**Background**

A city fire service sends crews up high-rise stairs with breathing air, hose and tools. They arrive tired before the work starts. It wants a powered lower-limb exoskeleton, worn over turnout gear, that carries this load to the floor and helps lift it from step to step.

**Goals**

- Carry two breathing-air cylinders and a further 30 kg on the back, the air in the cylinders included.
- Climb 170 mm steps at 80 steps a minute.
- Run two hours on one charge, in a shift that is one third stairs and two thirds level walking, at a mean draw of 200 W.
- Leave the legs free: hip 90° forward and 15° back from standing, knee 75° from straight.
- If power fails or a stop is pressed, let the load down no faster than 0.5 m/s. Both the wearer and a helper must reach a stop.
- Let a helper change battery and air cylinders without tools.

**Constraints**

- Volume: 20 a year.
- Cost: EUR 40,000 to build each one, with no more than EUR 10,000 of tooling for the whole series.
- Mass: 33.8 kg with both air cylinders empty, of which they and their valves take 8.8 kg.
- Width: 700 mm at most, for stairwells and doors. Depth behind the wearer's back: 250 mm at most.
- Leg length must adjust by 60 mm between wearers.
- Air cylinders as in service: 6.8 litres, 300 bar, 158 mm across, 500 mm long, neck M18 x 1.5 to EN 144-1, valve outlet G 5/8 to EN 144-2.
- The station's chargers are for 48 V.
- Environment: hose water, soot, air up to 40 °C. Load-bearing webbing and buckles must not melt in brief heat, and any working fluid must be fire-resistant.

# The design

## What one leg has to carry

In every step one leg carries everything. My mass estimate is 38.9 kg with empty air cylinders; with 30 kg of payload that is 68.9 kg, or 676 N. The standing foot rests on the floor, so I use 670 N.

- **Lift:** 670 N × 0.17 m × 80/60 s = 152 W.
- **Knee:** with the shank at its longest setting, 510 mm, and its furthest lean of 41°, the knee is 510 × sin 41° = 335 mm ahead of the ankle. A load over the ankle asks 670 × 0.335 = 224 N m.
- **Hip, sideways:** the load's line passes up to 233 mm inboard of the leg: 670 × 0.233 = 156 N m.

## Where the lifting force comes from

| Knee drive | For | Against |
|---|---|---|
| Geared motor at each knee | No oil | 316 N m from a 2.4 N m motor needs about 130:1; a 2.1 kg motor and its reducer swing on each leg |
| Motor and ball screw on each thigh | Simple control | Two motors again, and the screw must be driven backwards in every swing |
| Cylinder on each thigh, one pump on the back | One motor serves both knees, as they lift in turn; a valve frees the swinging leg | Oil, heat and valve losses |

I take the cylinders. Only the knees are driven: driving the hips too would double the cylinders and servo valves, against both cost and mass. At the hips a spring plunger helps the trailing leg forward.

## A lever that changes with the knee

The cylinder pushes only. It has a 20 mm bore (314 mm²) and a 12 mm rod. Its upper eye is 50 mm behind and 72 mm below the hip, its lower eye 38 mm behind and 68 mm below the knee.

| Angle between links, off straight | Lever | Torque at 13 MPa (4.08 kN) |
|---|---|---|
| 36° (wearer's knee straight) | 69 mm | 280 N m |
| 60° | 77 mm | 316 N m |
| 106° | 56 mm | 229 N m |
| 115° (stop) | 44 mm | 181 N m |

So 224 N m is covered to 106°. Deeper, on one leg, the wearer must help. That stays open: even the pump's relief setting of 16 MPa gives only 16 × 314 × 0.0444 = 223 N m at the stop, before losses, so the cylinder's eyes must move for a longer lever there.

An overload valve at 17.5 MPa limits the push to 5.5 kN. The 2.5 mm barrel wall then sees 17.5 × 20 / (2 × 2.5) = 70 MPa. With the rod's section taken over the full 341 mm between eyes, buckling starts at π² × 205,000 × 1,018 / 341² = 17.7 kN.

The pump displaces 1.0 cm³. At 13 MPa it needs 13 / 2π = 2.1 N m before losses, and the motor is rated at 2.4 N m. The pump runs 1 MPa above the knee's pressure, so with its losses it can ask for more than that; such pushes are short, and the motor's peak is 4.8 N m. At 3,000 rpm I count on 2.5 l/min after losses, which moves the rod at 130 mm/s. Eighty steps of about 25 cm³ take 2.0 l/min.

## When the power goes

There is no accumulator, so a stop leaves no oil at working pressure to drive a knee. A dead servo valve springs to 10% open and passes at most 1.1 l/min, or 58 mm/s at the rod. With the knee 335 mm ahead of the ankle, the load sinks at 0.25 m/s at 60° and 0.44 m/s at 115°. Beyond 117° the 224 N m would take more than 5.5 kN, so the overload valve would open and the load sink faster. The shank's step therefore ends the bend at 115°, where they take 224 / 0.0444 = 5.0 kN; this costs some depth in squats. On an estimated mass, 0.5 kN below the valve's limit is little, so the sinking at 115° must be timed under full load. One stop button is under the pack for a helper, the other on the belt under the wearer's right hand.

## Hips and links against 156 N m

The hip-rotation pin turns in two bushes at the outsides of a 45 mm fork, 35 mm between centres: 156 / 0.035 = 4.5 kN each, or 37 MPa on 12 × 10 mm. The hip-flexion bearings are 32 mm apart and take 4.9 kN each from this moment, against a static rating of 12.2 kN.

The thigh head's tang is 32 × 20 mm. Through a bolt hole its modulus is (32 − 6.2) × 20² / 6 = 1,720 mm³, so it bends with 91 MPa. 7075-T6 yields at about 500 MPa, but every step repeats the load, so fatigue at the hole's edge has to be worked out.

The thigh could be a solid bar, with the electronics in a box outside it. That box would stand either against the wearer's leg or on the outside, where walls and door frames knock it. I mill the link as two hollow shells, together 30 mm thick and 38 mm at the knee, with the board inside. A lifted thigh also twists, so seven dowels above, between and below the two rooms make one tube of the shells.

Six holes at 20 mm pitch in the shank give four lengths. The thigh has two lengths, 15 mm apart.

## Keeping the pack flat

Air cylinders behind the power unit would add 158 mm to a depth of 216 mm and break the 250 mm limit. They stand beside it, valves down, 456 mm between centres. The 290 mm lower cover fits between them, and the width over the clamp bands is 616 mm.

The battery sits on a latching dock under the upper cover, which two thumb screws hold. Each air cylinder has two latched bands and a gate with one thumb screw.

## Twenty a year, and no moulds

The tooling limit rules out moulds for the covers and castings for the links.

| Pieces | Material | Process and what it asks |
|---|---|---|
| Thigh shells, shanks, hip and ankle links, sole plates, manifold | 7075-T6 | Milled; inside corners get a cutter's radius |
| Back plate | 7075-T6, 5 mm | Laser-cut, tapped, pockets routed |
| Covers, controller hood, heel cups, cuff sliders | PA12, flame-retardant | Nylon powder printing; no draft, metal inserts for threads |
| Brackets, hatch lids, switch panel | 5052-H32 | Laser-cut, bent where needed |
| Hip and knee shafts | Stainless 303 | Turned |
| Pivot and eye pins | 42CrMo4, nickel-plated | Turned |
| Barrel; rod | Stainless 304; 42CrMo4, chromed | Turned and ground |
| Piston | Phosphor bronze | Turned |
| Tank | 6061-T6 | Turned with 18 fin gaps, flange milled |
| Pads and webbing | Aramid fabric | Cut and sewn |
| Gaskets of covers and hatches | Silicone foam | Cut from sheet |

Bought parts include the motor, pump, valves, drive, battery, fan, bearings, seals, sensors, connectors, metal buckles and the air set.

## Heat, water and leads

On stairs about 150 W turns to heat in oil, motor and drive. I estimate 5 W/K from the finned tank, motor and manifold in the fan's air, so the oil runs 30 K warmer than the air. The fan draws hose water and soot in too. The controller therefore sits under its own sealed hood, and the units around it are sealed types. Plain charging sockets and servo valves have no sealing rating, so I take types sealed against hose jets, to IP65; an adapter lead for the station's chargers must come with each exoskeleton. It isn't in the model yet: their plug, end-of-charge voltage and current have to be asked for, and the socket carries 7 A. The oil is fire-resistant HFD-U.

One 6 mm bore hose in a fire sleeve feeds each cylinder, on the side away from the wearer. Hoses and looms follow the hip arms and hang in a loop at each hip. The leg looms plug in under the pack.

## Assembly and service

1. Build the cylinders, feet and shanks; close each thigh over its board.
2. Join crossmember, spine and back plate; add the electrics, then the hydraulic unit.
3. Hang hips, thighs and shanks, then cylinders, ankles and feet.
4. Connect hoses and looms, fill and bleed.
5. Fit covers, air cylinders and harness.

A hatch on each thigh reaches the board's plugs. To change the board, the shells must be parted.

## Check against the brief

| Target | Verdict |
|---|---|
| 30 kg and air cylinders on stairs | **Missed:** hose and tools need a rack, which has to be worked out; knee torque covers one leg to 106°, and falls short from there to the stop until the cylinder's eyes are moved |
| 80 steps a minute | To be tested; 2.0 of 2.5 l/min |
| Two hours at 200 W, 48 V | To be tested; 480 Wh / 200 W = 2.4 h. Steady climbing at an estimated 330 W lasts 87 minutes |
| Hip 90° forward, 15° back | Met: 100° and 20° |
| Knee 75° | Links turn 79°; to be tested on wearers |
| Sinking below 0.5 m/s | To be tested; 0.44 m/s on one leg at the 115° stop, with 5.0 of the 5.5 kN that open the overload valve |
| Stops for wearer and helper | Met: a 30 mm button each, on the belt and under the pack |
| Battery and air changed without tools | Met: latches, thumb screws and hand nuts only |
| 33.8 kg | **Missed:** about 38.9 kg, half of it bought parts. The 5.1 kg too much are over a quarter of the rest, more than lighter milling can be counted on to save; does the fire service accept them? |
| 700 mm wide, 250 mm deep | Met with the legs under the hips: 616 and 216 mm; a wide stance takes more at the feet |
| Leg length 60 mm | Met: 75 mm |
| Air cylinder interfaces | Met: saddles for 158 mm, M18 x 1.5 valves, G 5/8 hose couplings |
| Air at 40 °C | To be tested; oil at about 70 °C, and the pump slows at 80 °C |
| Water and soot | To be tested; the charging socket and the servo valves are sealed to IP65 |
| Webbing, buckles, fluid | Aramid, metal and HFD-U chosen; heat to be tested |
| EUR 40,000, EUR 10,000 tooling | Not costed; one motor, two driven joints and no moulds serve it, but parts, hours and fixtures must be priced before release |

One more weakness follows from passive hips. With the back leaning 17°, the payload's assumed centre is still about 100 mm behind the hip axis. The wearer's trunk holds 294 × 0.10 = 29 N m for the payload alone; upright, with that centre 222 mm behind the axis, it holds 65 N m. On stairs this can pull the wearer over backward, so the rack must hold hose and tools above the pack, clear of the helmet and the upper cover; behind the covers they would hang farther back still. The whole pack's moment has to be worked out, then tried on stairs with a safety line.

## Open points

The model below has no rack for hose and tools yet.

- Holding up release: the rack, whose place, fixing to the back plate and moment on the wearer have to be worked out before its stair trial; the cylinder's eyes; the tang's fatigue; the cost; and the timed sinking at 115°.
- Waiting for the fire service's answer: the mass, and the chargers' data.

design.py (build123d, millimetres) builds the pieces and their assembly, and ends with product, the parts list, where each made piece names the folder of its shop programs. Its other words: bodies: what moves as one, the first standing still; joins: how the copies of a body hold; joints: a tree, each at 0 in the pose drawn; stops: copies that meet at the end of a range; loops: pins that close a linkage; followers: pushed along until they touch; springs: their two ends; cables: drawn only; order: each copy with the way it comes from, and how far; show: about six seconds of the product at work; bends: pressed aside as the other moves; yearly: how many are made in a year; spec: the ratings, loads, sizes and flows of such a product; drives: what moves each axis; tools: tool points with their payload; balances: it walks, flies, swims or balances; tolerances: datums, sizes and fits that matter, by piece. Part 1 of 6:

FILE: design.py
"""Firefighter's hydraulic lower-limb exoskeleton: two legs with driven knees carry a power unit and two breathing-air cylinders."""

import math
from collections import defaultdict

from build123d import *


# Every link's own frame has x to the rear, y to the wearer's right and z up. The back's origin lies midway between the hip pivots.
LEFT, RIGHT = -1, 1
SIDES = (LEFT, RIGHT)
SIDE_NAME = {LEFT: "left", RIGHT: "right"}

# Axes and lengths
CROSS_X, ABDUCTION_Y = 135, 112
ROTATION_X, LEG_Y = 65, 235
THIGH, SHANK = 380, 490
ANKLE_Z, ROLL_Z = 100, 52
ABDUCTION_RANGE = (-10, 25)
ROTATION_RANGE = (-15, 15)
HIP_RANGE = (0, 120)  # the thigh link is 20 forward when the wearer stands
KNEE_RANGE = (36, 115)  # off the straight line through the three pivots; with thigh and shank set to his length, the wearer's knee is straight at the first stop; beyond 117, the load on one leg would open its overload valve
ANKLE_RANGE = (-19, 41)  # the shank leans 16 forward when the wearer stands
ROLL_RANGE = (-12, 12)

HEADING, LEAN, SWAY = 90, 17, 3
ABDUCTION = {LEFT: 8, RIGHT: 6}
ROTATION = {LEFT: 5, RIGHT: 3}
HIP = {LEFT: 30, RIGHT: 35}
LEFT_KNEE = 44
HANGING_KNEE = {LEFT: 38, RIGHT: 46}

# Hip flexion and knee: two greased needle bearings HK2012 in a fork. On one leg, 670 N stand up to 233 inboard of the hip: 156 N m sideways there and 90 at the knee.
# With the cylinder's push they put up to 7 kN on one bearing, which bears 12 kN
LINK_T, HUB_T, FORK_GAP, TONGUE_T, HUB_R, KNEE_BOSS_R = 30, 38, 14, 12.8, 25, 22.5
FLEX_HUB_T, FLEX_GAP, FLEX_TONGUE_T = 44, 20, 18.8  # the hip's fork is wider than the knee's
BEARING_D, BEARING_RING, BEARING_OD, BEARING_W, RING_W = 15, 20, 26, 12, 13
THRUST_D, THRUST_T, SHAFT_HEAD_D, SHAFT_HEAD_T, SHAFT_CAP_T, SHAFT_CAP_STEP = 32, 0.5, 19, 2.5, 4, 0.2
MAGNET_D, MAGNET_T = 6, 2.5
HIP_STOP_R, HIP_STOP_D, HIP_STOP_L, FORK_ROOT = 21, 8, 40, 26.5
# The knee's fork is closed in front and above, and the tongue's rim is round, so that nothing shears. The straight leg's stop is the cylinder's own end of stroke.
# A step in the rim, which runs inside the fork, ends the bend: a full squat's 240 N m press it with 8 kN, 130 MPa
KNEE_STEP_R, KNEE_STEP_AT, KNEE_LIP_AT, KNEE_PLAY = 35, 134, 158, 0.6
CAP_D, CAP_H, CAP_EAR_T, CAP_SCREW_X, CAP_SPOUT, LEAD_BUSH = 32, 13, 3, 19.5, (9, 19), (5, 4)
RUBBER_T, RUBBER_GAP, FOAM_T, FOAM_GAP = 0.5, 0.4, 1.5, 1  # gaskets, and the gaps that they are squeezed into
ENCODER_D, ENCODER_SCREW_X, ENCODER_Z, BOARD_T = 27, 10, 6.9, 1.6
LEAD, RUNNING, PRESS, BUSH_PRESS = 0.5, 0.05, 0.02, 0.04  # lead-in chamfer; play of a pin in its bushes, before nickel; interference of dowels, and of wrapped bushes
SLIP = 0.02  # play of a hub that is pushed on by hand
CUP_SEAT = BEARING_OD - 0.04  # R6, as a drawn cup wants it in aluminium

# Plain pivots: a pin in two bushes, and a stop pin in a notch. The hip's pins are locked in their tongues, and their bushes lie at the outsides of the forks: 156 N m load each with 4.5 kN, 37 MPa
HIP_PIN_D, HIP_BUSH_L, HIP_TONGUE_T, HIP_FORK_T = 12, 10, 20, 45
HIP_WASHER_D, HIP_PIN_PLAY, PIN_WAIST, SET_SCREW_L = 22, 0.3, (10.5, 6), 8
ANKLE_PIN_D, ANKLE_BUSH_L, ANKLE_TONGUE_T, ANKLE_FORK_T = 10, 7, 14, 28
BUSH_WALL, END_PLAY, PIN_HEAD_T, END_THREAD, PIN_SOCKET = 1, 0.1, 2.5, 14, (5, 4)
HIP_GAP, ANKLE_GAP = (t + 2 * (BUSH_WALL + END_PLAY) for t in (HIP_TONGUE_T, ANKLE_TONGUE_T))
SMALL_HUB_R, SMALL_STOP_R, SMALL_STOP_D, SMALL_ROOT = 17, 14, 5, 18.5

# Pelvis
CROSS_H, CROSS_SLOT_Y, CROSS_POCKET_Y, CROSS_POCKETS = 40, 62, 56, (22, 12, 26)
TAIL_R, TAIL_CORNER, TAIL_STOP_R, POST_D, STOP_POST_L, SPRING_POST_L = 45, 5, 35, 8, 55, 30
TAIL_MIDDLE, TAIL_SWING = sum(ABDUCTION_RANGE) / 2, (ABDUCTION_RANGE[1] - ABDUCTION_RANGE[0]) / 2
CROSS_STOP = (ABDUCTION_Y - TAIL_STOP_R * math.cos(math.radians(TAIL_MIDDLE)), -TAIL_STOP_R * math.sin(math.radians(TAIL_MIDDLE)))
ARM_W, ARM_H, ARM_STEP_X, ARM_POST_Y, ARM_WINDOW_Y, ARM_WINDOW = 26, 36, -38, 33, 66, (40, 16)
TORSION_WIRE, TORSION_R, TORSION_TURNS, TORSION_PITCH, TORSION_LEG = 4, 14, 3, 4.1, 40
ABDUCTION_FREE = 32  # the angle at which the spring would be slack: its 5 N m balance the hanging leg
# The hip link's tail meets a buffer under a bridge of the crossmember where a walking foot is set down, 87 from the middle. At 25 N m a degree it takes the pack's 75 N m within 3 degrees,
# as far as the pelvis drops in a step; only a stumble's 150 N m reach the stop pin
BUFFER_TOUCH, BUFFER_Y, BUFFER_T, BRIDGE_Z, BRIDGE_RIM = 4, (72, 92), 20, (33, 39), 3
ARBOR_D, ARBOR_L, ARBOR_FLANGE_D, ARBOR_FLANGE_T = 21, 18, 34, 2
SPINE_W, SPINE_FOOT_W, SPINE_RIB_W, SPINE_Z, SPINE_WING_T, SPINE_TONGUE_T = 164, 112, 56, (32, 78), 9, 10
SPINE_BOLTS = [(y, z) for y in (-18, 18) for z in (-10, 10)]
SPINE_SCREWS = [(side * y, z) for side in SIDES for y, z in ((40, 42), (40, 68), (58, 50), (70, 68))]

# Hip spring: a plunger under the hip block meets the thigh head as the leg trails
TUBE_Z, TUBE_D, TUBE_BORE, TUBE_THREAD, TUBE_L, TUBE_GUIDE = -39, 18, 12.5, 16, 108, 22
LUG_X, LUG_T, LUG_R = 32, 12, 12  # from the hip pivot
PLUNGER_D, PLUNGER_TIP, PLUNGER_COLLAR, PLUNGER_STROKE, TUBE_PLUG_L = 10, 10, 4, 16, 12
PLUNGER_BUSH_L, NOSE_D, NOSE_R, NOSE_L, NOSE_STUD, TUBE_FLATS, FLATS_L = 20, 14, 14, 5, (6, 8), 16, 10
HIP_SPRING_L = TUBE_L - TUBE_GUIDE - PLUNGER_COLLAR - TUBE_PLUG_L
HIP_SPRING_WIRE, HIP_SPRING_OD, HIP_SPRING_FREE, HIP_SPRING_COILS = 2, 12, 79, 21

# Thigh, from the hip pivot
HUB = "hub"  # marks a circle that an outline wraps round
THIGH_TOP, TANG_X, TANG_T, TANG_END = -55, (-11, 21), 20, -125
TANG_HOLES, THIGH_LONGER = (-83, -117), 15  # the shells have a second pair of holes for a longer thigh, and the tang's stay inside them
FLANK_Z, FLANK_R = (-32, -50), (6, 16)  # the fork flows into the tang without a step
TANG_MIDDLE, TANG_ROOT_R = sum(TANG_X) / 2, 3.5
TOP_EYE, LOW_EYE, EYE_R, EYE_PIN_D = (50, -72), (38, -68), 13, 8  # the low one from the knee
THIGH_OUTLINE = [(-20, THIGH_TOP, 4), (-18, -160, 120), (-32, -275, 200), (0, -THIGH, HUB_R, HUB), (9, -285, 150), (29, -165, 100), (29, -82, 6), (*TOP_EYE, EYE_R, HUB), (27, THIGH_TOP, 6)]
THIGH_FLOOR = 3
THIGH_ROOMS = [[(-13, -148, 6), (-13, -226, 6), (14.5, -226, 6), (19, -148, 6)], [(-24, -268, 6), (-24, -316, 6), (7, -316, 6), (3, -268, 6)]]
THIGH_DUCT = [(-12, -208), (-23, -274), (-17, -274), (-6, -208)]
THIGH_SCREWS, KNEE_DOWEL, KNEE_DOWEL_D = [(-18, -324), (2, -324)], (-6, -336), 10
THIGH_DOWEL_PAIRS = {-131: (-11, 21), -238: (-22, 11), KNEE_DOWEL[1]: (-22, 12)}  # above, between and below the rooms, they make one tube of the two shells, which a lifted thigh needs against twisting
THIGH_DOWELS = [(x, z) for z, pair in THIGH_DOWEL_PAIRS.items() for x in pair]
DOWEL_PLAY, DOWEL_POSITION = 0.03, 0.03  # all dowels take shear along the link, so their holes are round: the play in the inner shell takes up the positions of both
LOOM_IN, LOOM_NOTCH, LOOM_WALL, DUCT_H = (-18.3, -146), 8, 1.5, 13  # the loom's grommet is clamped between the shells
LOOM_SEAT = [(0, 8.5, 2.6), (0, -8, 10), (7, -28), (29, -28), (29, 8.5, 2.6)]  # from behind that wall, it runs out gently into the board's room
HATCH, HATCH_T, HATCH_SCREWS = (-13, 15, -222.5, -138, 3), 2, [(3, -131), (-17.5, -212)]  # the gasket's opening over the leg board, on the wearer's side
HATCH_PORTS, HATCH_PORT_D = (-170, -206), 24  # one over each group of plugs, so that the wall between them carries shear
HATCH_OUTLINE = [(-16, -126, 5), (-16, -162, 60), (-23.5, -224.5, 3), (17, -224.5, 3), (17, -126, 5)]
HIGH_LEADS, LOW_LEADS, LEADS_SEAT, LEAD_PITCH = (4, -147), (-5, -304), (18, 1), 5  # two-hole sealing grommets in the lid and in the inner shell
LEG_BOARD, LEG_BOARD_AT, LEG_BOARD_PITCH, LEG_BOARD_POST = (26, 68), (1, -187), 60, 5
LEG_PLUGS = {"loom": (0, 13), "hip": (7, 20), "pressure": (-7, 20), "knee": (7, -20), "sole": (-6.5, -20)}

# Thigh cuff
CUFF_AT, CUFF_TILT, CUFF_SCREW_Z = (-4, -252), -17, (-10, 10)
# The wearer's thigh lies 92 behind the rail's screws when he stands, 47 with his knee at 60 degrees and 69 in a squat, and turns 11 degrees against the link: the cuff slides and swivels with it
CUFF_RAIL_X, CUFF_RAIL_T, CUFF_RAIL_HEAD, CUFF_RAIL_NECK, CUFF_RELIEF = (-14, 128), 8, (32, 3.5), 22, (22, 1.5)  # a T section
CUFF_TRAVEL, CUFF_SHIFT, CUFF_SWIVEL = (26, 98), {LEFT: 56, RIGHT: 36}, 10
SLIDER_L, SLIDER_T, SLIDER_PLAY, SLIDER_LEDGE, SLIDER_WALL, SLIDER_SPIGOT = 36, 7, 0.3, 3, 4, 11
CUFF_STOPS = [end + way * (SLIDER_L / 2 + 3.5) for end, way in zip(CUFF_TRAVEL, (-1, 1))]  # the heads of two M4 screws
CUFF_R, CUFF_FLAT, CUFF_STRAIGHT = 82, 18, 22  # outside of the band; half of its flat; the oval's straight sides
CUFF_BAND_T, CUFF_BAND_W, CUFF_PAD_T, CUFF_PAD_W = 4, 36, 8, 90
CUFF_WRAP, CUFF_END_L, CUFF_END_HOLE = 40, 26, 15  # the band's bend each way and its straight ends, on which two screws with large washers clamp each strap
CUFF_RING_AT, CUFF_RING_PITCH, CUFF_RING_WIRE = 20, 16, 4  # the angle round the thigh at which the straps' ring lies

# Shank, from the knee
SHANK_T, SHANK_END, ROD_SLOT_W, ROD_SLOT_X, ROD_SLOT_TOP = 26, -255, 12.2, 24, -46
SHANK_HOLLOW = (-12, -60)  # from its floor and its top, down to the truss's channel
SHANK_OUTLINE = [(0, 0, HUB_R, HUB), (-25, -110, 200), (-20, SHANK_END, 6), (24, SHANK_END, 6), (31, -112, 60), (*LOW_EYE, EYE_R, HUB), (14, -46, 5), (14, -33, 3.5)]
SHANK_SHOULDER = [(0, 0, HUB_R + 2, HUB), (62, -67), (62, 55), (-40, 55), (-40, -2)]
TRUSS_X, TRUSS_TOP, TRUSS_SLOT_END, TRUSS_CHORD, TRUSS_WINDOW_R, TRUSS_NODE_HALF = (-15, 22), -165, -125, 8, 2.6, 14
TRUSS_WAIST = (12, -455)
SHANK_HOLE_X, SHANK_HOLES, TRUSS_BOLTS = 3, (-135, -155, -175, -195, -215, -235), (-175, -215)
TRUSS_NODES = (-258, -286, -313, -339, -364, -388, -411, -433)

# Ankle and foot; the foot's origin is on the floor under the ankle, and the left sole lies at +y
YOKE_W, BASE_L, BASE_FOOT_T, BASE_SCREW_X = 32, 58, 12, 21
TREAD_T, SOLE_T, FOOTBED_T, INSOLE_T, SOLE_POCKET, SOLE_Y, SOLE_HALF, TAB_X, TAB_Y = 8, 8, 3, 3, 5.5, 86, 61, 36, -38
SOLE_TOP = TREAD_T + SOLE_T
HEEL, TOE, HEEL_ROOM = (28, SOLE_Y, 59), (-186, SOLE_Y, 44), 100  # the cup takes a fire boot's heel
SOLE_OUTLINE = [(-TAB_X, TAB_Y, 10), (TAB_X, TAB_Y, 10), (TAB_X, 24, 8), (*HEEL, HUB), (-40, SOLE_Y + SOLE_HALF, 200), (-190, SOLE_Y + SOLE_HALF, 40), (*TOE, HUB), (-190, SOLE_Y - SOLE_HALF, 40), (-TAB_X, SOLE_Y - SOLE_HALF, 8)]
FOOTBED_HALF, FOOTBED_RIM, FOOTBED_SCREWS = 48, 3, [(-56, SOLE_Y + k * 28) for k in (-1, 1)]  # held at the arch, it lies on the buttons of both load cells
FOOTBED_OUTLINE = [(*HEEL[:2], FOOTBED_HALF, HUB), (-184, SOLE_Y + FOOTBED_HALF, 40), (*TOE[:2], TOE[2] - 3, HUB), (-184, SOLE_Y - FOOTBED_HALF, 40)]
SOLE_SENSORS, SENSOR_D, SENSOR_H, SENSOR_BUTTON_D = [HEEL[:2], (-150, SOLE_Y)], 26, 4.5, 8
SOLE_DUCT_W, SOLE_DUCT_H, SOLE_WELL_D, SOLE_SOCKET_Y, M8_PLUG_L = 6, 4, 18, -26, 35
SOLE_POCKETS = [[(x0, y0, 6), (x1, y0, 6), (x1, y1, 6), (x0, y1, 6)] for x0, x1, y0, y1 in ((-132, -94, 44, 78), (-132, -66, 94, 128), (-46, 10, 100, 130), (-218, -170, 62, 110), (48, 72, 66, 106))]
HEEL_WALL, HEEL_H, HEEL_FRONT, HEEL_SCREW_ANGLES = 8, 30, 6, (-80, 0, 80)
HEEL_R = (HEEL_ROOM + HEEL_WALL) / 2
HEEL_SCREWS = [(HEEL[0] + HEEL_R * math.cos(math.radians(a)), SOLE_Y + HEEL_R * math.sin(math.radians(a))) for a in HEEL_SCREW_ANGLES]
BOOT_STRAPS = {"Toe strap": (-150, 95), "Instep strap": (-63, 140)}  # x and height
STRAP_BAR, STRAP_BAR_Y, STRAP_SLOT, INSTEP_PAD_W = 5, 56, (28, 3.5), 70

# Knee cylinder, down from its top eye: bore 20, rod 12, pushing only
BORE, BARREL_D, ROD_D, HEAD_D, HEAD_FLAT = 20, 25, 12, 30, 13
HEAD_EYE_R, HEAD_TONGUE_T, HEAD_SHOULDER, PORT_Z = 11, 13.6, -14.5, -22
BARREL_TOP, BARREL_END, HEAD_THREAD, HEAD_THREAD_L, HEAD_NOSE_L = -30, -189, 22, 9, 5  # 5 kN shear the five turns of M22 x 1 with 25 MPa
GLAND_D, GLAND_THREAD, GLAND_THREAD_L, GLAND_L, GLAND_VENT_L, GUIDE_L, WIPER = 30, 24, 10, 29, 5, 10, (18, 3)
PISTON_L, PISTON_HEEL, PISTON_GROOVE, PISTON_LIP_D, ROD_L, ROD_STUD, ROD_TO_EYE = 19, 9, 6, 14, 153, 11, 21
ROD_PLAY = 0.06  # before chrome
SKIRT_D, SKIRT_L, BREATHER = 19, 21.7, (4, 2)
BARREL_FLATS, GLAND_FLATS, SKIRT_FLATS, ROD_FLATS, ROD_FLATS_L = 24, 27, 17, 11, 8  # for spanners
HOSE_BORE, HOSE_D, HOSE_THREAD, BANJO_Z, BANJO_TAIL = 6, 10, 10, 10.5, 32  # DN6 PTFE and steel braid in an aramid burst and fire sleeve, on M10 x 1 banjos
SHORTEST = -BARREL_TOP + HEAD_THREAD_L + HEAD_NOSE_L + PISTON_L + ROD_L + ROD_TO_EYE
LONGEST = -BARREL_END - SKIRT_L + ROD_L + ROD_TO_EYE

# Back plate and covers; what is screwed to the plate is measured from its rear face
PLATE_X, PLATE_T = 135, 5
PLATE_HALF = [(SPINE_FOOT_W / 2, SPINE_Z[0], 8), (70, 46, 8), (148, 70, 15), (148, 96, 6), (262, 96, 10), (262, 130, 10), (148, 170, 15), (148, 420, 15), (280, 452, 10), (280, 496, 10), (156, 540, 20), (150, 578, 12), (62, 578, 30), (30, 604, 40)]
HANGER = (0, 586, 56, 14)
PLATE_WINDOW = (-70, 70, 430, 542)  # under the battery's dock; the wings are whole, and bear a knock of 2 kN on an air cylinder
# Pockets under the lower cover save weight, and their floors still keep the oil from the wearer. Payload and battery bend the ribs between them with 110 MPa at 2.5 g
PLATE_POCKET_DEEP, PLATE_POCKET_R = 3, 8
PLATE_POCKETS = [(-128, -66, 150, 202), (66, 128, 150, 202), (-76, -6, 216, 276), (6, 62, 216, 300), (80, 128, 256, 300), (-112, -73, 300, 376), (-67, -28, 300, 376), (38, 108, 314, 370)]
COVER_WALL, COVER_EDGE, BOSS_D, BOSS_H = 3, 2, 12, 14
LOWER_W, LOWER_Z, LOWER_DEEP, LOWER_BEVEL, LOWER_FACE_W, LOWER_FACE_Z, LOWER_TOP_DEEP = 290, (108, 398), 169, 138, 204, (124, 308), 115
UPPER_W, UPPER_Z, UPPER_DEEP, UPPER_BEVEL = 214, (400, 568), 110, 22
LOWER_BOSSES = [(y, z) for y in (-137, 137) for z in (216, 388)]  # their screws lie clear of the pads
UPPER_EARS, COVER_EAR_T = [(side * 128, 552) for side in SIDES], 5  # two thumb screws and two pegs hold the upper cover, so that a helper changes the battery without tools
COVER_PEGS, PEG = [(70, side * 60) for side in SIDES], (6, 6)
FOOT_D, GASKET_W, SEAM_FOAM_T = 8, 5, 3  # covers and hood stand on feet, which set the squeeze of their gaskets
COVER_NOTCH = (44, 24)  # the battery's leads pass from cover to cover
RIB_PANEL_W, RIB_PANEL_T, RIB_PITCH, RIBS, RIB_SLANT, RIB_GROOVE = 100, 12, 16.5, 11, 45, 1.5
# The ribs are louvres that shed water downward. 4,300 mm2 of their slots lie over the fan and the inlet has 6,300, so that it moves about 50 m3/h
RIB_SLOT, RIB_SHORT_SLOT, RIB_HOLLOW, RIB_BOSS_D, RIB_SEAT = (88, 9), 66, (92, 175, 3), 10, 5
RIB_PANEL_Z = sum(LOWER_FACE_Z) / 2
FAN_OFFSET = -2 * RIB_PITCH
SWITCH_PANEL_T, SWITCH_ROW, SWITCH_HOLE, SWITCH_Y = 2, 119, 16.2, {"stop": -100, "main": -34, "sounder": 0, "mode": 34, "charge": 100}
GROMMET_HOLE, PANEL_SOCKET_X, LOOM_Y, BELT_LEAD_Y = 12.2, 15, 52, 72  # the legs' looms and the belt's lead plug in from below
M8_HOLE, M8_OUT, M8_BACK = 8.2, 10, 9  # an M8 socket's hole, and how far it stands out in front and behind
HOSE_Y, HOSE_HOLE, HOSE_SLOT = 62, 14.2, 11  # a made-up hose slides in from the panel's edge
PANEL_SCREWS = [(x, y) for x in (30, 80) for y in (-14, 14)]

# Air cylinders
BOTTLE_X, BOTTLE_Y, BOTTLE_Z, BOTTLE_D, BOTTLE_L = 222, 228, 135, 158, 500
BOTTLE_CROWN, BOTTLE_DOME, COLLAR_D, NECK_D, NECK_L = 58, 74, 46, 32, 10
BAND_Z, BAND_W, BAND_T, BAND_GROOVE, BAND_LATCH = (462, 485), 8, 0.8, 1.2, (26, 5)
SADDLE_W, SADDLE_H, SADDLE_DEEP, SADDLE_SCREW_Y, LINER_T, LINER_ANGLE = 96, 38, 22, 36, 1.5, 33
SADDLE_Z = sum(BAND_Z) / 2
BRACKET_T, BRACKET_W, BRACKET_DROP, BRACKET_PAST, BRACKET_SCREW = 5, 62, 40, 34, (18, 29)
BRACKET_CORNER, BRACKET_SLOT, BRACKET_X = 8, NECK_D + 1, PLATE_X - BOTTLE_X + BRACKET_T / 2
BRACKET_PATH = [(BRACKET_X, -BRACKET_DROP), (BRACKET_X, -BRACKET_T / 2, 6 + BRACKET_T / 2), (BRACKET_PAST, -BRACKET_T / 2)]
GATE_X, GATE_Y, GATE_W, GATE_T = 26, 24, 16, 3  # it shuts the slot behind the neck, and swings aside once its thumb screw is out

# Hydraulic unit, from the pump's axis
PUMP_X, PUMP_Z = 57, 160
MANIFOLD_T, MANIFOLD_HALF, MANIFOLD_REAR, MANIFOLD_TOP, MANIFOLD_STEP = 56, 50, 48, 130, -15
MANIFOLD_SCREWS = [(y, z) for y in (-18, 18) for z in (-20, 20)]
HOLLOW_W, HOLLOW_X, HOLLOW_LOW, HOLLOW_HIGH = 22, 21, -37, (42, 20)  # pockets before and behind the coupling
MOTOR_SIDE, MOTOR_L, MOTOR_PILOT, MOTOR_PCD, MOTOR_FLANGE_T, MOTOR_SHAFT, MOTOR_KEY = 80, 100, (70, 3), 90, 8, (19, 35), (6, 22)
COUPLING_D, COUPLING_Y, COUPLING_ROOM, COUPLING_SCREW_Z, COUPLING_SCREW_L = 30, (-18, 20), (32, 50), 12, 5
PUMP_D, PUMP_L, PUMP_PILOT, PUMP_SHAFT, PUMP_TANG, PUMP_SCREW_X = 62, 40, (22, 5), (8, 14), (5, 7), 24
PUMP_OUT_Z, PUMP_WAY_D, PUMP_SEAL_SEAT = 22, 4.5, (12, 1.15)  # an O-ring 9 x 1.5 lies round the check valve's mouth
TANK_BORE, TANK_WALL, TANK_DEEP, TANK_END_T, TANK_FLANGE, TANK_PCD, TANK_SEAL_D, SIGHT_Z = 80, 2.5, 98, 8, (94, 6), 116, 84, 26
FIN_D, FIN_T, FIN_GAP, FINS = 98, 1.5, 4, 18  # over the air inlet; in the fan's air they shed 5 W/K with motor and manifold, so that the 150 W lost on stairs warm the oil by 30 K
SUPPLY_X, FILTER_THREAD, FILTER_SEAT_Z, FILTER_BORE = -3, 16, 60, 12
RETURN_X, RETURN_END, RETURN_Z, OIL_WAY_D, LEG_PORT_Y, CROSS_WAY_X = 19, 31, 30.5, 6.5, 15, 25
RELIEF_Z, BYPASS_Z, OVERLOAD_Z, VALVE_MOTOR_H = 45, 92, 116, 24
VALVE_AT, VALVE_PORT_R, VALVE_PORT_D, VALVE_BOLTS, VALVE_BODY = (9, 67), 6.1, 3.8, (26.2, 23.8), (35, 32, 18)  # ISO 10372 size 01: P and T lie along the 26.2 pitch
VALVE_PIN, VALVE_PIN_HOLE = -7.1, (2.5, 4)  # G, between P and A
CAVITY_THREAD, CAVITY_NOSE_D, PORT_THREAD_L, PLUG_THREAD_L = 14, 10, 9, 11.5
LEG_CAVITY, RELIEF_CAVITY, NOSE_IN = 28, 36, 7  # depth to the lead-in, and how far past it a cartridge's nose seals
CAVITY_MOUTH, FILTER_MOUTH, SEAL_LEAD = 11.8, 13.4, 30  # the seals' lead-ins have 30 degrees a side, where a form cutter gives 20

# Electrics on the back plate: middle, and the screws from there
BATTERY, BATTERY_AT, BATTERY_EARS = (84, 166, 136), (0, 486), [(y, z) for y in (-92, 92) for z in (-25, 25)]
DOCK_T, DOCK_FOOT, DOCK_LATCH, DOCK_BARB = 4, (22, 40, 10), (30, 40, 3), (4, 2)
CONTROLLER, CONTROLLER_AT, CONTROLLER_HOLES, STANDOFF_L = (110, 80), (-70, 338), [(y, z) for y in (-50, 50) for z in (-35, 35)], 8
HOOD_H, HOOD_WALL, HOOD_ROOM, HOOD_EARS = 28, 2, 2.5, [(y, z) for y in (-35, 35) for z in (-50, 50)]
DRIVE, DRIVE_AT, DRIVE_EARS = (28, 84, 70), (73, 342), [(y, z) for y in (-48, 48) for z in (-25, 25)]
FUSE, FUSE_AT, FUSE_EARS = (20, 26, 44), (5, 340), [(0, -28), (0, 28)]
CONTACTOR, CONTACTOR_AT, CONTACTOR_EARS = (46, 36, 40), (-102, 250), [(0, -26), (0, 26)]
CONVERTER, CONVERTER_AT, CONVERTER_EARS = (22, 50, 40), (104, 229), [(-31, 0), (31, 0)]
REDUCER, REDUCER_AT, REDUCER_EARS = (28, 60, 22), (0, 92), [(-36, 0), (36, 0)]
EAR_T, SOCKET_L = 3, 5
SOCKETS = {  # place on the unit, way and diameter
    "Battery dock": {name: ((12, y, -BATTERY[2] / 2 - DOCK_FOOT[2]), (0, 0, -1), 10) for name, y in (("charge", -13), ("plus", 0), ("minus", 13))},
    "Servo drive": {name: ((DRIVE[0], y, z), (1, 0, 0), 11) for name, y, z in (("plus", -30, 8), ("minus", -30, 24), ("phases", -30, -24), ("encoder", -12, -24), ("bus", -12, 24))},
    "Fuse holder": {name: ((FUSE[0], y, z), (1, 0, 0), 9) for name, y, z in (("in", 0, 14), ("out", -6, -4), ("branch", 6, -14))},
    "Contactor": {name: ((CONTACTOR[0], y, z), (1, 0, 0), 9) for name, y, z in (("in", 9, 10), ("out", -9, 10), ("coil", 0, -11))},
    "Converter": {name: ((CONVERTER[0], y, z), (1, 0, 0), 8) for name, y, z in (("plus", -15, 0), ("minus", -5, 0), ("out", 5, 0), ("enable", 15, 0))},
    "Air reducer": {name: ((REDUCER[0], y, 0), (1, 0, 0), 14) for name, y in (("left", -20), ("mask", 0), ("right", 20))},
}
# The pack's loom ends in two keyed 23-way plugs, whose headers stand through the hood; the fan has a socket of its own there
HEADER, HEADER_SHROUD, HEADER_SCREW_X, HEADER_PLUG, HEADER_PLUG_X = (48, 30), (34, 20, 14), 21, (40, 26, 31), 31
LATCH, LATCH_BAR, BARB = (12, 2, 22), 3, (6, 0.6, 3)  # the plug's arm, and the barb on the header that its bar drops behind
HEADERS, FAN_SOCKET, FAN_SOCKET_D = {"A": (-26, 14), "B": (26, 14)}, (-44, -12), 12
HEADER_LEADS = {"A": ("stop", "coil", "left leg", "left servo", None, "left bypass", "oil", "pressure"), "B": ("right leg", "belt", "right bypass", "right servo", "sounder", "mode", "drive", "supply")}
LEAD_GRID = [(x, y) for y in (-5, 5) for x in (-13.5, -4.5, 4.5, 13.5)]  # where the leads leave a plug's back

WEB_T, WEB_W, BELT_T, BELT_W, PAD_T, SEAM_L = 1.5, 25, 2, 50, 5, 40  # the webbing is aramid; loaded ends lap by SEAM_L under a box stitch
WAIST_Z, WAIST_HALF, WAIST_FRONT, WAIST_R, WAIST_PAD_W, WAIST_PAD_END = 135, 178, -175, 105, 130, -45
WAIST_SCREWS = [(y, z) for y in (-55, 55) for z in (-40, 40)]
BACK_PAD, BACK_PAD_Z, BACK_PAD_SCREWS = (180, 270, 10), 365, [(y, z) for y in (-70, 70) for z in (-78, 43)]
SLEEVE_D, SLEEVE_HOLE, SLEEVE_L, SHOULDER_SCREW_Y = 8, 7.7, {PAD_T: 4, BACK_PAD[2]: 8}, 11  # the pads' screws clamp on sleeves, which the pads grip
SHOULDER_Y, SHOULDER_Z, SHOULDER_SPLAY, SHOULDER_W, CHEST_X, CHEST_Z = 100, 530, 5, 64, -108, 465
SHOULDER_LOW = -285  # the lower anchor, down the strap's plane
# Cushions of cloth-faced foam lie on the pads and on the crossmember: width, height and thickness. Their holes let a key in, and keep every head 7 or more under the face
CUSHIONS = {"Back cushion": (*BACK_PAD[:2], 15), "Lumbar cushion": (144, WAIST_PAD_W, 25), "Shoulder cushion": (SHOULDER_W, 42, 15), "Pelvis cushion": (2 * ABDUCTION_Y + CROSS_H, 64, 10)}
CUSHION_HOLE, PIN_HEAD_HOLE, PELVIS_CUSHION_Z = 18, 21, 10
FOLD_R, BELT_FOLD_X, CHEST_FOLD_Y, SHOULDER_FOLD = 3.6, (15, -72), (124, 45), (260, 145)  # where each strap's tail turns, and where hook and loop hold its end
ANCHOR_T, ANCHOR_W, ANCHOR_DROP, ANCHOR_REACH, ANCHOR_BAR = 2.5, 34, 13, 17, 4  # the webbing is sewn round its bar
BELT_STOP_X, BELT_STOP_RISE, BELT_STOP = -60, 15, (44, 54, 34)  # under the wearer's right hand, and clear of the lifted thigh


# ---------------------------------------------------------------- sketch and feature helpers

X, Y, Z = Vector(1, 0, 0), Vector(0, 1, 0), Vector(0, 0, 1)
UP, DOWN = (Align.CENTER, Align.CENTER, Align.MIN), (Align.CENTER, Align.CENTER, Align.MAX)
CUT = Mode.SUBTRACT
PITCH = {3: 0.5, 4: 0.7, 5: 0.8, 6: 1, 8: 1.25}
CLEARANCE = {3: 3.4, 4: 4.5, 5: 5.5, 6: 6.6}
INSERT_M5 = (6, 9.5)


def polar(radius, angle):
    return Vector(radius * math.cos(math.radians(angle)), radius * math.sin(math.radians(angle)))


def corner_at(radius, angle, rounded):
    return (*tuple(polar(radius, angle))[:2], rounded)


def facing(spot, out):
    """A frame at the spot whose z points out of the work."""
    return Plane(origin=spot, z_dir=out).location


def arcs(points, closed=True):
    """For each corner (x, y), rounded corner (x, y, r) or hub (x, y, r, HUB): its arc's centre, radius, first heading and turn; a turn to the right is negative."""
    spots, hubs = [Vector(p[0], p[1]) for p in points], [p[2] if len(p) > 3 else 0 for p in points]
    headings = []
    for a, b, ra, rb in zip(spots, spots[1:] + spots[:1], hubs, hubs[1:] + hubs[:1]):
        headings.append(math.degrees(math.atan2((b - a).Y, (b - a).X) - math.asin(max(-1, min(1, (rb - ra) / (b - a).length)))))
    if not closed:
        headings[-1] = headings[-2]
    found = []
    for k, point in enumerate(points):
        before = headings[k - 1] if closed or k else headings[0]
        turn = (headings[k] - before + 180) % 360 - 180
        if hubs[k]:
            found.append((spots[k], hubs[k], before, turn % math.copysign(360, hubs[k])))
        else:
            radius = math.copysign(point[2], turn) if len(point) > 2 else 0
            found.append((spots[k] + polar(radius / math.cos(math.radians(turn / 2)), before + turn / 2 + 90), radius, before, turn))
    return found


def along(arc, aside=0):
    """Start, middle and end of an arc, moved aside to the right; a sharp corner is one point."""
    centre, radius, heading, turn = arc
    return [centre + polar(radius + aside, heading + turn * part - 90) for part in ((0, 0.5, 1) if radius else (0,))]


def face_through(runs):
    edges = []
    for run, following in zip(runs, runs[1:] + runs[:1]):
        if len(run) == 3:
            edges.append(Edge.make_three_point_arc(*run))
        if (following[0] - run[-1]).length > 1e-6:
            edges.append(Edge.make_line(run[-1], following[0]))
    return Face(Wire(edges))


def outline(points, grown=0):
    """The face inside lines and arcs."""
    return face_through([along(arc, grown) for arc in arcs(points)])


def ribbon(path, thickness):
    """The face of a strip that follows an open path."""
    bends = arcs(path, closed=False)
    return face_through([along(arc, thickness / 2) for arc in bends] + [along(arc, -thickness / 2)[::-1] for arc in bends[::-1]])


def notch(centre, radius, pin, first, last):
    """The room in a tongue's rim for a stop pin that swings from one angle to the other."""
    half, low, middle, centre = pin / 2, radius - 0.5, (first + last) / 2, Vector(centre)
    corner_a, corner_b = centre + polar(low, first), centre + polar(low, last)
    far = radius + 2 * pin
    return face_through([[corner_a + polar(half, first + turn) for turn in (180, 225, 270)],
                         [centre + polar(far, first) + polar(half, first - 90), centre + polar(math.hypot(far, half), middle), centre + polar(far, last) + polar(half, last + 90)],
                         [corner_b + polar(half, last + turn) for turn in (90, 135, 180)],
                         [centre + polar(low - half, angle) for angle in (last, middle, first)]])


def rectangle(x0, x1, y0, y1, radius=0):
    return outline([(x, y, radius) for x, y in ((x0, y0), (x1, y0), (x1, y1), (x0, y1))])


def pad(plane, low, high, *faces, mode=Mode.ADD):
    """Sketches the faces on the plane and extrudes them from low to high."""
    with BuildSketch(plane.offset(low)) as sketch:
        add(faces)
    extrude(sketch.sketch, amount=high - low, dir=plane.z_dir, mode=mode)


def pocket(plane, low, high, *faces):
    pad(plane, low, high, *faces, mode=CUT)


def studs(spots, out, diameter, height):
    with Locations(*[facing(spot, out) for spot in spots]):
        Cylinder(diameter / 2, height, align=UP)


def holes(spots, out, diameter, depth, lead=0):
    """Holes into the face that looks along out, with a chamfer or countersink of that depth."""
    with Locations(*[facing(spot, out) for spot in spots]):
        Cylinder(diameter / 2, depth, align=DOWN, mode=CUT)
        if lead:
            Cone(diameter / 2, diameter / 2 + lead, lead, align=DOWN, mode=CUT)


def through(spot, out, diameter, thickness, lead=LEAD):
    """A bore through a thickness centred on the spot, chamfered at both mouths."""
    for way in (out, -out):
        holes([Vector(spot) + way * (thickness / 2)], way, diameter, thickness, lead)


def tapped(spots, out, size, depth, pitch=None):
    """Blind threads, drilled three pitches deeper."""
    pitch = pitch or PITCH[size]
    holes(spots, out, size, depth)
    holes(spots, out, size - pitch, depth + 3 * pitch)


def seal_bores(spots, out, diameter, depth, mouth):
    """Reamed bores with a lead-in for a seal."""
    holes(spots, out, diameter, depth)
    with Locations(*[facing(spot, out) for spot in spots]):
        Cone(diameter / 2, mouth / 2, (mouth - diameter) / 2 / math.tan(math.radians(SEAL_LEAD)), align=DOWN, mode=CUT)


def countersunk(spots, out, size, depth):
    holes(spots, out, CLEARANCE[size], depth, (2.24 * size - CLEARANCE[size]) / 2)


def hexagon(flats, low, high, mode=Mode.ADD):
    pad(Plane.XY, low, high, outline([tuple(polar(flats / math.sqrt(3), 60 * k))[:2] for k in range(6)]), mode=mode)


def spanner_flats(across, low, high):
    pocket(Plane.XY, low, high, *(rectangle(-across, across, side * across / 2, side * across) for side in SIDES))


def spin(profile):
    """Revolves a profile of (radius, z) points about z."""
    with BuildSketch(Plane.XZ) as sketch:
        add(outline(profile))
    revolve(sketch.sketch, Axis.Z)


def turned(profile):
    with BuildPart() as part:
        spin(profile)
    return part.part


def ring(bore, outside, low, high):
    return turned([(bore / 2, low), (outside / 2, low), (outside / 2, high), (bore / 2, high)])


def flat(thickness, face, *openings):
    """A piece cut from sheet, about its middle plane."""
    with BuildPart() as part:
        with BuildSketch():
            add(face)
            for opening in openings:
                add(opening, mode=CUT)
        extrude(amount=thickness / 2, both=True)
    return part.part


def discs(spots, diameter):
    return [Pos(*spot) * Face(Wire.make_circle(diameter / 2)) for spot in spots]


def mirrored(piece):
    with BuildPart() as part:
        add(piece)
        mirror(about=Plane.XZ, mode=Mode.REPLACE)
    return part.part


def on_plate(middle, offsets):
    return [(middle[0] + y, middle[1] + z) for y, z in offsets]


def bolt_circle(diameter):
    return [polar(diameter / 2, 45 + 90 * k) for k in range(4)]


# ---------------------------------------------------------------- pelvis and hips

def make_crossmember():
    half = HIP_FORK_T / 2
    with BuildPart() as part:
        with BuildSketch(Plane.YZ):
            SlotCenterToCenter(2 * ABDUCTION_Y, CROSS_H)
        extrude(amount=half, both=True)
        for side in SIDES:
            inner, outer = side * (BUFFER_Y[0] - BRIDGE_RIM), side * (BUFFER_Y[1] + BRIDGE_RIM)
            pad(Plane.YZ, -half, half, outline([(inner - side * 8, CROSS_H / 2), (inner, CROSS_H / 2, 6.5), (inner, BRIDGE_Z[1], 4), (outer, BRIDGE_Z[1], 4), (outer, CROSS_H / 2, 6.5), (outer + side * 8, CROSS_H / 2), (outer, 0)]))
            pocket(Plane.XY, -CROSS_H, BRIDGE_Z[0], rectangle(-HIP_GAP / 2, HIP_GAP / 2, side * CROSS_SLOT_Y, side * (ABDUCTION_Y + CROSS_H), 6.5))
            through((0, side * ABDUCTION_Y, 0), X, HIP_PIN_D + 2 * BUSH_WALL, HIP_FORK_T)
            through((0, side * CROSS_STOP[0], CROSS_STOP[1]), X, POST_D - PRESS, HIP_FORK_T, 0.3)
            pocket(Plane.YZ, half - CROSS_POCKETS[1], half, rectangle(side * 32, side * CROSS_POCKET_Y, -13, 13, 5.5))
        pocket(Plane.YZ, -half, CROSS_POCKETS[0] - half, rectangle(-CROSS_POCKET_Y + 4, CROSS_POCKET_Y - 4, -14, 14, 6.5))
        pocket(Plane.YZ, -half, CROSS_POCKETS[2] - half, rectangle(-SPINE_RIB_W / 2, SPINE_RIB_W / 2, -14, 14, 6.5))
        tapped([(half, y, z) for y, z in SPINE_BOLTS], X, 6, 13)
        holes([(half, 0, z) for z in (-10, 10)], X, 5 - PRESS, 10, LEAD)  # dowels
    return part.part


def make_hip_buffer():
    """From the abduction pivot, x inboard and y up: a wedge, so that the tail meets all of its face at once"""
    slope, near, far = math.radians(BUFFER_TOUCH), ABDUCTION_Y - BUFFER_Y[1], ABDUCTION_Y - BUFFER_Y[0]
    tail = lambda x: ARM_H / 2 / math.cos(slope) + x * math.tan(slope)
    return flat(BUFFER_T, outline([(near, tail(near), 1), (far, tail(far), 1), (far, BRIDGE_Z[0], 1), (near, BRIDGE_Z[0], 1)]))


def make_spine():
    """From the back plate's rear face: a wing under the plate's screws, and a rib that reaches down behind the crossmember."""
    seat, (low, high), rib = CROSS_X + HIP_FORK_T / 2 - PLATE_X, SPINE_Z, SPINE_RIB_W / 2
    rear = seat + SPINE_TONGUE_T
    with BuildPart() as part:
        wing = [(SPINE_FOOT_W / 2, low, 8), (SPINE_W / 2, low + (SPINE_W - SPINE_FOOT_W) / 2, 8), (SPINE_W / 2, high, 8)]
        pad(Plane.YZ, 0, SPINE_WING_T, outline(wing + [(-y, z, r) for y, z, r in wing[::-1]]))
        pad(Plane.YZ, 0, rear, rectangle(-rib, rib, -CROSS_H / 2, high - 4, 6))
        pocket(Plane.YZ, 0, seat, rectangle(-SPINE_W, SPINE_W, -CROSS_H, low))
        pocket(Plane.YZ, SPINE_WING_T, rear, rectangle(6 - rib, rib - 6, low + 8, high - 10, 6.5))
        holes([(SPINE_WING_T, y, z) for y, z in SPINE_SCREWS], X, 5, SPINE_WING_T)  # M5
        holes([(rear, y, z) for y, z in SPINE_BOLTS], X, CLEARANCE[6], SPINE_TONGUE_T)
        holes([(rear, 0, z) for z in (-10, 10)], X, 5 + PRESS, SPINE_TONGUE_T, LEAD)
    return part.part


def make_hip_link():
    """From the abduction pivot out and forward to the rotation fork; turned over, it serves the other side."""
    x, y, half, top, fork = ROTATION_X - CROSS_X, LEG_Y - ABDUCTION_Y, HIP_TONGUE_T / 2, ARM_H / 2, HIP_FORK_T / 2
    with BuildPart() as part:
        with BuildSketch():
            add(outline([(half, -TAIL_R), (half, y + ARM_W / 2, 45), (x, y, ARM_W / 2, HUB), (-half, y - ARM_W / 2, 22), (-half, -TAIL_R)]))
        extrude(amount=fork, both=True)
        with BuildSketch(Plane.YZ):  # all behind the fork is lower, and the tail's corners are rounded
            add(rectangle(-2 * TAIL_R, 2 * y, -HIP_FORK_T, HIP_FORK_T))
            add(outline([(-TAIL_R, -top, TAIL_CORNER), (2 * y, -top), (2 * y, top), (-TAIL_R, top, TAIL_CORNER)]), mode=CUT)
        extrude(amount=-ARM_STEP_X, both=True, mode=CUT)
        pocket(Plane.XZ, -2 * y, 0, rectangle(x - ARM_W, x + SMALL_ROOT, -HIP_GAP / 2, HIP_GAP / 2))
        with BuildSketch(Plane.YZ):
            SlotArc(Edge.make_three_point_arc(*(polar(TAIL_STOP_R, 180 + k * (TAIL_SWING - 0.3)) for k in (-1, 0, 1))), POST_D + 0.4)
            with Locations((ARM_WINDOW_Y, 0)):
                SlotOverall(*ARM_WINDOW)
        extrude(amount=half, both=True, mode=CUT)
        through((0, 0, 0), X, HIP_PIN_D, HIP_TONGUE_T)
        holes([(0, 0, top)], Z, 5, ARM_H)  # M5 for the pin's set screw, from whichever side is the lower one
        holes([(half, ARM_POST_Y, 0)], X, 6, HIP_TONGUE_T)  # M6 for the spring's post
        through((x, y, 0), Z, HIP_PIN_D + 2 * BUSH_WALL, HIP_FORK_T)
        through((x + SMALL_STOP_R, y, 0), Z, SMALL_STOP_D - PRESS, HIP_FORK_T, 0.3)
    return part.part


def make_hip_block():
    """From the hip pivot back to the rotation axis, with the lug of the spring tube under it."""
    half, top, rear = ARM_W / 2, HIP_TONGUE_T / 2, ROTATION_X + SMALL_HUB_R
    with BuildPart() as part:
        with BuildSketch(Plane.XZ):
            add(outline([(0, 0, HUB_R, HUB), (24, -15, 4), (LUG_X, -15, 3.5), (LUG_X, TUBE_Z - LUG_R, 2), (LUG_X + LUG_T, TUBE_Z - LUG_R, 2), (LUG_X + LUG_T, -top, 5.5), (rear, -top), (rear, top), (42, top, 14)]))
            add(notch((0, 0), HIP_STOP_R, HIP_STOP_D, 270 - HIP_RANGE[1], 270 - HIP_RANGE[0]), mode=CUT)
        extrude(amount=half, both=True)
        for low, high in ((FLEX_TONGUE_T / 2, half), (-half, -FLEX_TONGUE_T / 2)):
            pocket(Plane.XZ, low, high, rectangle(-2 * HUB_R, LUG_X - 4, -2 * HUB_R, 2 * HUB_R))
        with BuildSketch():  # the rear tongue's rim and notch
            add(rectangle(ROTATION_X, rear + 1, -ARM_W, ARM_W))
            with Locations((ROTATION_X, 0)):
                Circle(SMALL_HUB_R - 0.1, mode=CUT)
            add(notch((ROTATION_X, 0), SMALL_STOP_R, SMALL_STOP_D, *ROTATION_RANGE))
        extrude(amount=top, both=True, mode=CUT)
        through((0, 0, 0), Y, BEARING_D, FLEX_TONGUE_T)
        through((ROTATION_X, 0, 0), Z, HIP_PIN_D, HIP_TONGUE_T)
        holes([(ROTATION_X, half, 0)], Y, 5, ARM_W)  # M5 for the pin's set screw, from whichever side is the outer one
        holes([(LUG_X + LUG_T, 0, TUBE_Z)], X, TUBE_THREAD, LUG_T)  # M16 x 1
    return part.part


def relieved_thread(size, low, high, pitch=1):
    """A male thread's outline from its chamfered tip at low to its relief at the shoulder, high."""
    way, r = math.copysign(1, high - low), size / 2
    return [(r - 0.8 * pitch, low), (r, low + way * 0.8 * pitch), (r, high - way * 2 * pitch), (r - 0.8 * pitch, high - way * 2 * pitch), (r - 0.8 * pitch, high)]


def make_spring_tube():
    with BuildPart() as part:
        spin([(0, 0), *relieved_thread(TUBE_THREAD, 0, LUG_T), (TUBE_D / 2, LUG_T), (TUBE_D / 2, TUBE_L - LEAD), (TUBE_D / 2 - LEAD, TUBE_L), (0, TUBE_L)])
        holes([(0, 0, TUBE_L)], Z, TUBE_BORE, TUBE_L - TUBE_GUIDE)
        holes([(0, 0, TUBE_L)], Z, 14, TUBE_PLUG_L + 2)  # M14 x 1.5
        holes([(0, 0, 0)], -Z, PLUNGER_D + 0.4, TUBE_L)
        holes([(0, 0, 0)], -Z, PLUNGER_D + 2 * BUSH_WALL, PLUNGER_BUSH_L)
        spanner_flats(TUBE_FLATS, LUG_T, LUG_T + FLATS_L)
    return part.part


PLUNGER_NECK = LUG_X + TUBE_GUIDE - PLUNGER_TIP - NOSE_L


def make_plunger():
    """From the seat of its nose; the tail guides the spring and ends the stroke on the plug."""
    r, collar = (PLUNGER_D - 0.06) / 2, PLUNGER_NECK
    end = collar + PLUNGER_COLLAR + HIP_SPRING_L - PLUNGER_STROKE
    with BuildPart() as part:
        spin([(0, 0), (r - LEAD, 0), (r, LEAD), (r, collar), (6, collar), (6, collar + PLUNGER_COLLAR), (3.7, collar + PLUNGER_COLLAR), (3.7, end - 1), (2.7, end), (0, end)])
        holes([(0, 0, 0)], -Z, NOSE_STUD[0], NOSE_STUD[1] + 2)
    return part.part


def make_plunger_nose():
    """A dome that slides on the thigh head"""
    r, stud, length = NOSE_D / 2, NOSE_STUD[0] / 2 + 0.04, NOSE_STUD[1]
    with BuildPart() as part:
        spin([(0, -NOSE_L), (r, -NOSE_L), (r, 0), (stud, 0), (stud, length - LEAD), (stud - LEAD, length), (0, length)])
        with Locations((0, 0, NOSE_R - NOSE_L)):
            Sphere(NOSE_R, mode=Mode.INTERSECT)
    return part.part


def make_hip_spring():
    return ring(HIP_SPRING_OD - 2 * HIP_SPRING_WIRE, HIP_SPRING_OD, 0, HIP_SPRING_L)

def torsion_wrap(side):
    """How far past whole turns the abduction spring is wound, with a leg under each post, and the angle at which its inner leg leaves."""
    inner, outer = (math.degrees(math.asin((TORSION_R + (POST_D + TORSION_WIRE) / 2) / reach)) for reach in (TAIL_STOP_R, ARM_POST_Y))
    return inner + TAIL_MIDDLE + outer - ABDUCTION[side], inner + TAIL_MIDDLE


def torsion_legs(side):
    """Root and tip of the inner and the outer leg; y is up, and the outer leg points to side * x."""
    wrap, droop = torsion_wrap(side)
    rise = TORSION_PITCH * (TORSION_TURNS + wrap / 360)
    inner, outer = polar(TORSION_R, 90 + side * droop), polar(TORSION_R, 90 + side * (droop - wrap)) + Z * rise
    return (inner, inner + polar(TORSION_LEG, 90 + side * (droop + 90))), (outer, outer + polar(TORSION_LEG, 90 + side * (droop - wrap - 90)))


def abduction_spring(side):
    legs = torsion_legs(side)
    with BuildPart() as part:
        with BuildSketch(Plane.XZ):
            add(rectangle(TORSION_R - TORSION_WIRE / 2, TORSION_R + TORSION_WIRE / 2 + 0.1, -TORSION_WIRE / 2, legs[1][0].Z + TORSION_WIRE / 2, 0.4))
        revolve(axis=Axis.Z)
        for root, tip in legs:
            studs([root], tip - root, TORSION_WIRE - 0.02, TORSION_LEG)
    return part.part


def make_left_abduction_spring():
    return abduction_spring(LEFT)


def make_right_abduction_spring():
    return abduction_spring(RIGHT)


def make_spring_arbor():
    top = ARBOR_L + ARBOR_FLANGE_T
    return turned([(3.3, 0), (ARBOR_D / 2 - LEAD, 0), (ARBOR_D / 2, LEAD), (ARBOR_D / 2, ARBOR_L), (ARBOR_FLANGE_D / 2, ARBOR_L), (ARBOR_FLANGE_D / 2, top - LEAD), (ARBOR_FLANGE_D / 2 - LEAD, top), (3.3, top)])


# ---------------------------------------------------------------- pins and shafts; the head's underside is z = 0

def headed(diameter, length, head):
    r = diameter / 2
    return [(0, -length), (r - LEAD, -length), (r, LEAD - length), (r, 0), (head / 2, 0), (head / 2, PIN_HEAD_T - LEAD), (head / 2 - LEAD, PIN_HEAD_T), (0, PIN_HEAD_T)]


def pivot_pin(diameter, length, waist=None):
    """A key in its head holds it while its end screw is turned."""
    key, depth = PIN_SOCKET
    with BuildPart() as part:
        spin(headed(diameter - RUNNING, length, diameter + 6))
        tapped([(0, 0, -length)], -Z, 6, END_THREAD)
        holes([(0, 0, PIN_HEAD_T)], Z, key + 0.15, depth + 1.5)
        hexagon(key + 0.05, PIN_HEAD_T - depth, PIN_HEAD_T, CUT)
        if waist:
            add(ring(waist[0], 2 * diameter, (-length - waist[1]) / 2, (waist[1] - length) / 2), mode=CUT)
    return part.part


def make_hip_pin():
    return pivot_pin(HIP_PIN_D, HIP_FORK_T + 2 * HIP_PIN_PLAY, PIN_WAIST)


def make_ankle_pin():
    return pivot_pin(ANKLE_PIN_D, ANKLE_FORK_T + END_PLAY)


def needle_shaft(tongue):
    """Short of the far bearing's face, so that its end screw clamps inner rings and tongue."""
    length = tongue + 2 * RING_W - 0.5
    with BuildPart() as part:
        spin(headed(BEARING_D - 0.01, length, SHAFT_HEAD_D))
        tapped([(0, 0, -length)], -Z, 6, END_THREAD)
        holes([(0, 0, SHAFT_HEAD_T)], Z, MAGNET_D + 0.1, MAGNET_T)
    return part.part


def make_joint_shaft():
    return needle_shaft(TONGUE_T)


def make_hip_shaft():
    return needle_shaft(FLEX_TONGUE_T)


def make_shaft_cap():
    """Its rim holds a washer over the bearing's face, which keeps the grease in and the dirt out."""
    with BuildPart() as part:
        spin([(0, 0), (SHAFT_HEAD_D / 2, 0), (SHAFT_HEAD_D / 2, SHAFT_CAP_STEP), (THRUST_D / 2, SHAFT_CAP_STEP), (THRUST_D / 2, SHAFT_CAP_T - 2), (THRUST_D / 2 - 2, SHAFT_CAP_T), (0, SHAFT_CAP_T)])
        countersunk([(0, 0, SHAFT_CAP_T)], Z, 6, SHAFT_CAP_T)
    return part.part


def eye_pin(fork):
    groove = fork + END_PLAY
    profile = headed(EYE_PIN_D - RUNNING, groove + 3, 12)
    r = profile[2][0]
    return turned([*profile[:3], (r, -groove - 0.8), (3, -groove - 0.8), (3, -groove), (r, -groove), *profile[3:]])  # groove for DIN 6799 6


def make_top_eye_pin():
    return eye_pin(LINK_T)


def make_low_eye_pin():
    return eye_pin(SHANK_T)


CAP_SCREWS, CAP_LEAD_Z = [(k * CAP_SCREW_X, 0) for k in (-1, 1)], ENCODER_Z + 1.9


def make_encoder_cap():
    wide, reach = CAP_SPOUT
    with BuildPart() as part:
        Cylinder(CAP_D / 2, CAP_H, align=UP)
        chamfer(part.edges().group_by(Axis.Z)[-1], 1.5)
        with BuildSketch():
            SlotCenterToCenter(2 * CAP_SCREW_X, 10)
        extrude(amount=CAP_EAR_T)
        pad(Plane.XY, 0, CAP_H, rectangle(-wide / 2, wide / 2, 0, reach, 1))
        holes([(0, 0, 0)], -Z, ENCODER_D + 1, CAP_H - 2.2)
        posts = [(k * ENCODER_SCREW_X, 0, ENCODER_Z) for k in (-1, 1)]
        studs(posts, Z, 5.5, CAP_H - ENCODER_Z - 1)
        holes(posts, -Z, 1.7, 5.2)
        holes([(x, y, CAP_EAR_T) for x, y in CAP_SCREWS], Z, CLEARANCE[3], CAP_EAR_T)
        holes([(0, reach, CAP_LEAD_Z)], Y, *LEAD_BUSH)  # the lead's contacts are threaded through, and then go into their plug
        holes([(0, reach, CAP_LEAD_Z)], Y, 3.4, reach / 2)
    return part.part


def make_encoder_gasket():
    with BuildPart() as part:
        with BuildSketch():
            Circle(CAP_D / 2 + 1)
            SlotCenterToCenter(2 * CAP_SCREW_X, 10)
            Circle(ENCODER_D / 2 + 0.5, mode=CUT)
            with Locations(*CAP_SCREWS):
                Circle(CLEARANCE[3] / 2, mode=CUT)
        extrude(amount=RUBBER_T / 2, both=True)
    return part.part


# ---------------------------------------------------------------- thigh

def tang(play=0):
    """The thigh head's tang, rounded into its shoulders; with play, its bed in the shells."""
    front, rear, end, root = TANG_X[0] - play, TANG_X[1] + play, TANG_END - 10 * play, TANG_ROOT_R + 5 * play
    return outline([(front - 4, THIGH_TOP + 1), (front - 4, THIGH_TOP), (front, THIGH_TOP, root), (front, end, 6), (rear, end, 6), (rear, THIGH_TOP, root), (rear + 4, THIGH_TOP), (rear + 4, THIGH_TOP + 1)])


def make_thigh_head():
    half, thin = FLEX_HUB_T / 2, TANG_T / 2
    with BuildPart() as part:
        with BuildSketch(Plane.XZ):
            add(outline([(0, 0, HUB_R, HUB), (-18, THIGH_TOP, 2), (HUB_R, THIGH_TOP, 2)]))
            add(tang())
        extrude(amount=half, both=True)
        flank = [(thin, TANG_END - 1), (thin, FLANK_Z[1], FLANK_R[1]), (half, FLANK_Z[0], FLANK_R[0]), (half, 2 * HUB_R)]
        pad(Plane.YZ, -2 * HUB_R, 2 * HUB_R, outline(flank + [(-y, *rest) for y, *rest in flank[::-1]]), mode=Mode.INTERSECT)
        pocket(Plane.XZ, -FLEX_GAP / 2, FLEX_GAP / 2, rectangle(-2 * HUB_R, 2 * HUB_R, -FORK_ROOT, 2 * HUB_R))
        through((0, 0, 0), Y, CUP_SEAT, FLEX_HUB_T)
        holes([(x, half, z) for x, z in CAP_SCREWS], Y, 3, FLEX_HUB_T)  # M3, on whichever side is the inner one
        through((0, 0, -HIP_STOP_R), Y, HIP_STOP_D - PRESS, FLEX_HUB_T, 0.3)
        for z in TANG_HOLES:
            through((TANG_MIDDLE, 0, z), Y, 6.2, TANG_T)
    return part.part


def knee_fork():
    """The room for the shank's tongue, from the knee: round to the face that ends the bend, and from there a lip close over the rim."""
    lip, roof = HUB_R + 2 * KNEE_PLAY, KNEE_STEP_R + KNEE_PLAY
    return outline([(-45, polar(lip, KNEE_LIP_AT).Y), (-45, -40), (45, -40), (45, 8), (0, 0, roof, HUB), corner_at(roof + 0.4, KNEE_STEP_AT, 2.6), corner_at(lip, KNEE_STEP_AT, 2.6), corner_at(lip, KNEE_LIP_AT, 1)])


CUFF_SCREWS = [tuple(Vector(CUFF_AT) + polar(z, 90 - CUFF_TILT))[:2] for z in CUFF_SCREW_Z]
LEG_BOARD_SCREWS = [(LEG_BOARD_AT[0], LEG_BOARD_AT[1] + k * LEG_BOARD_PITCH / 2) for k in (-1, 1)]
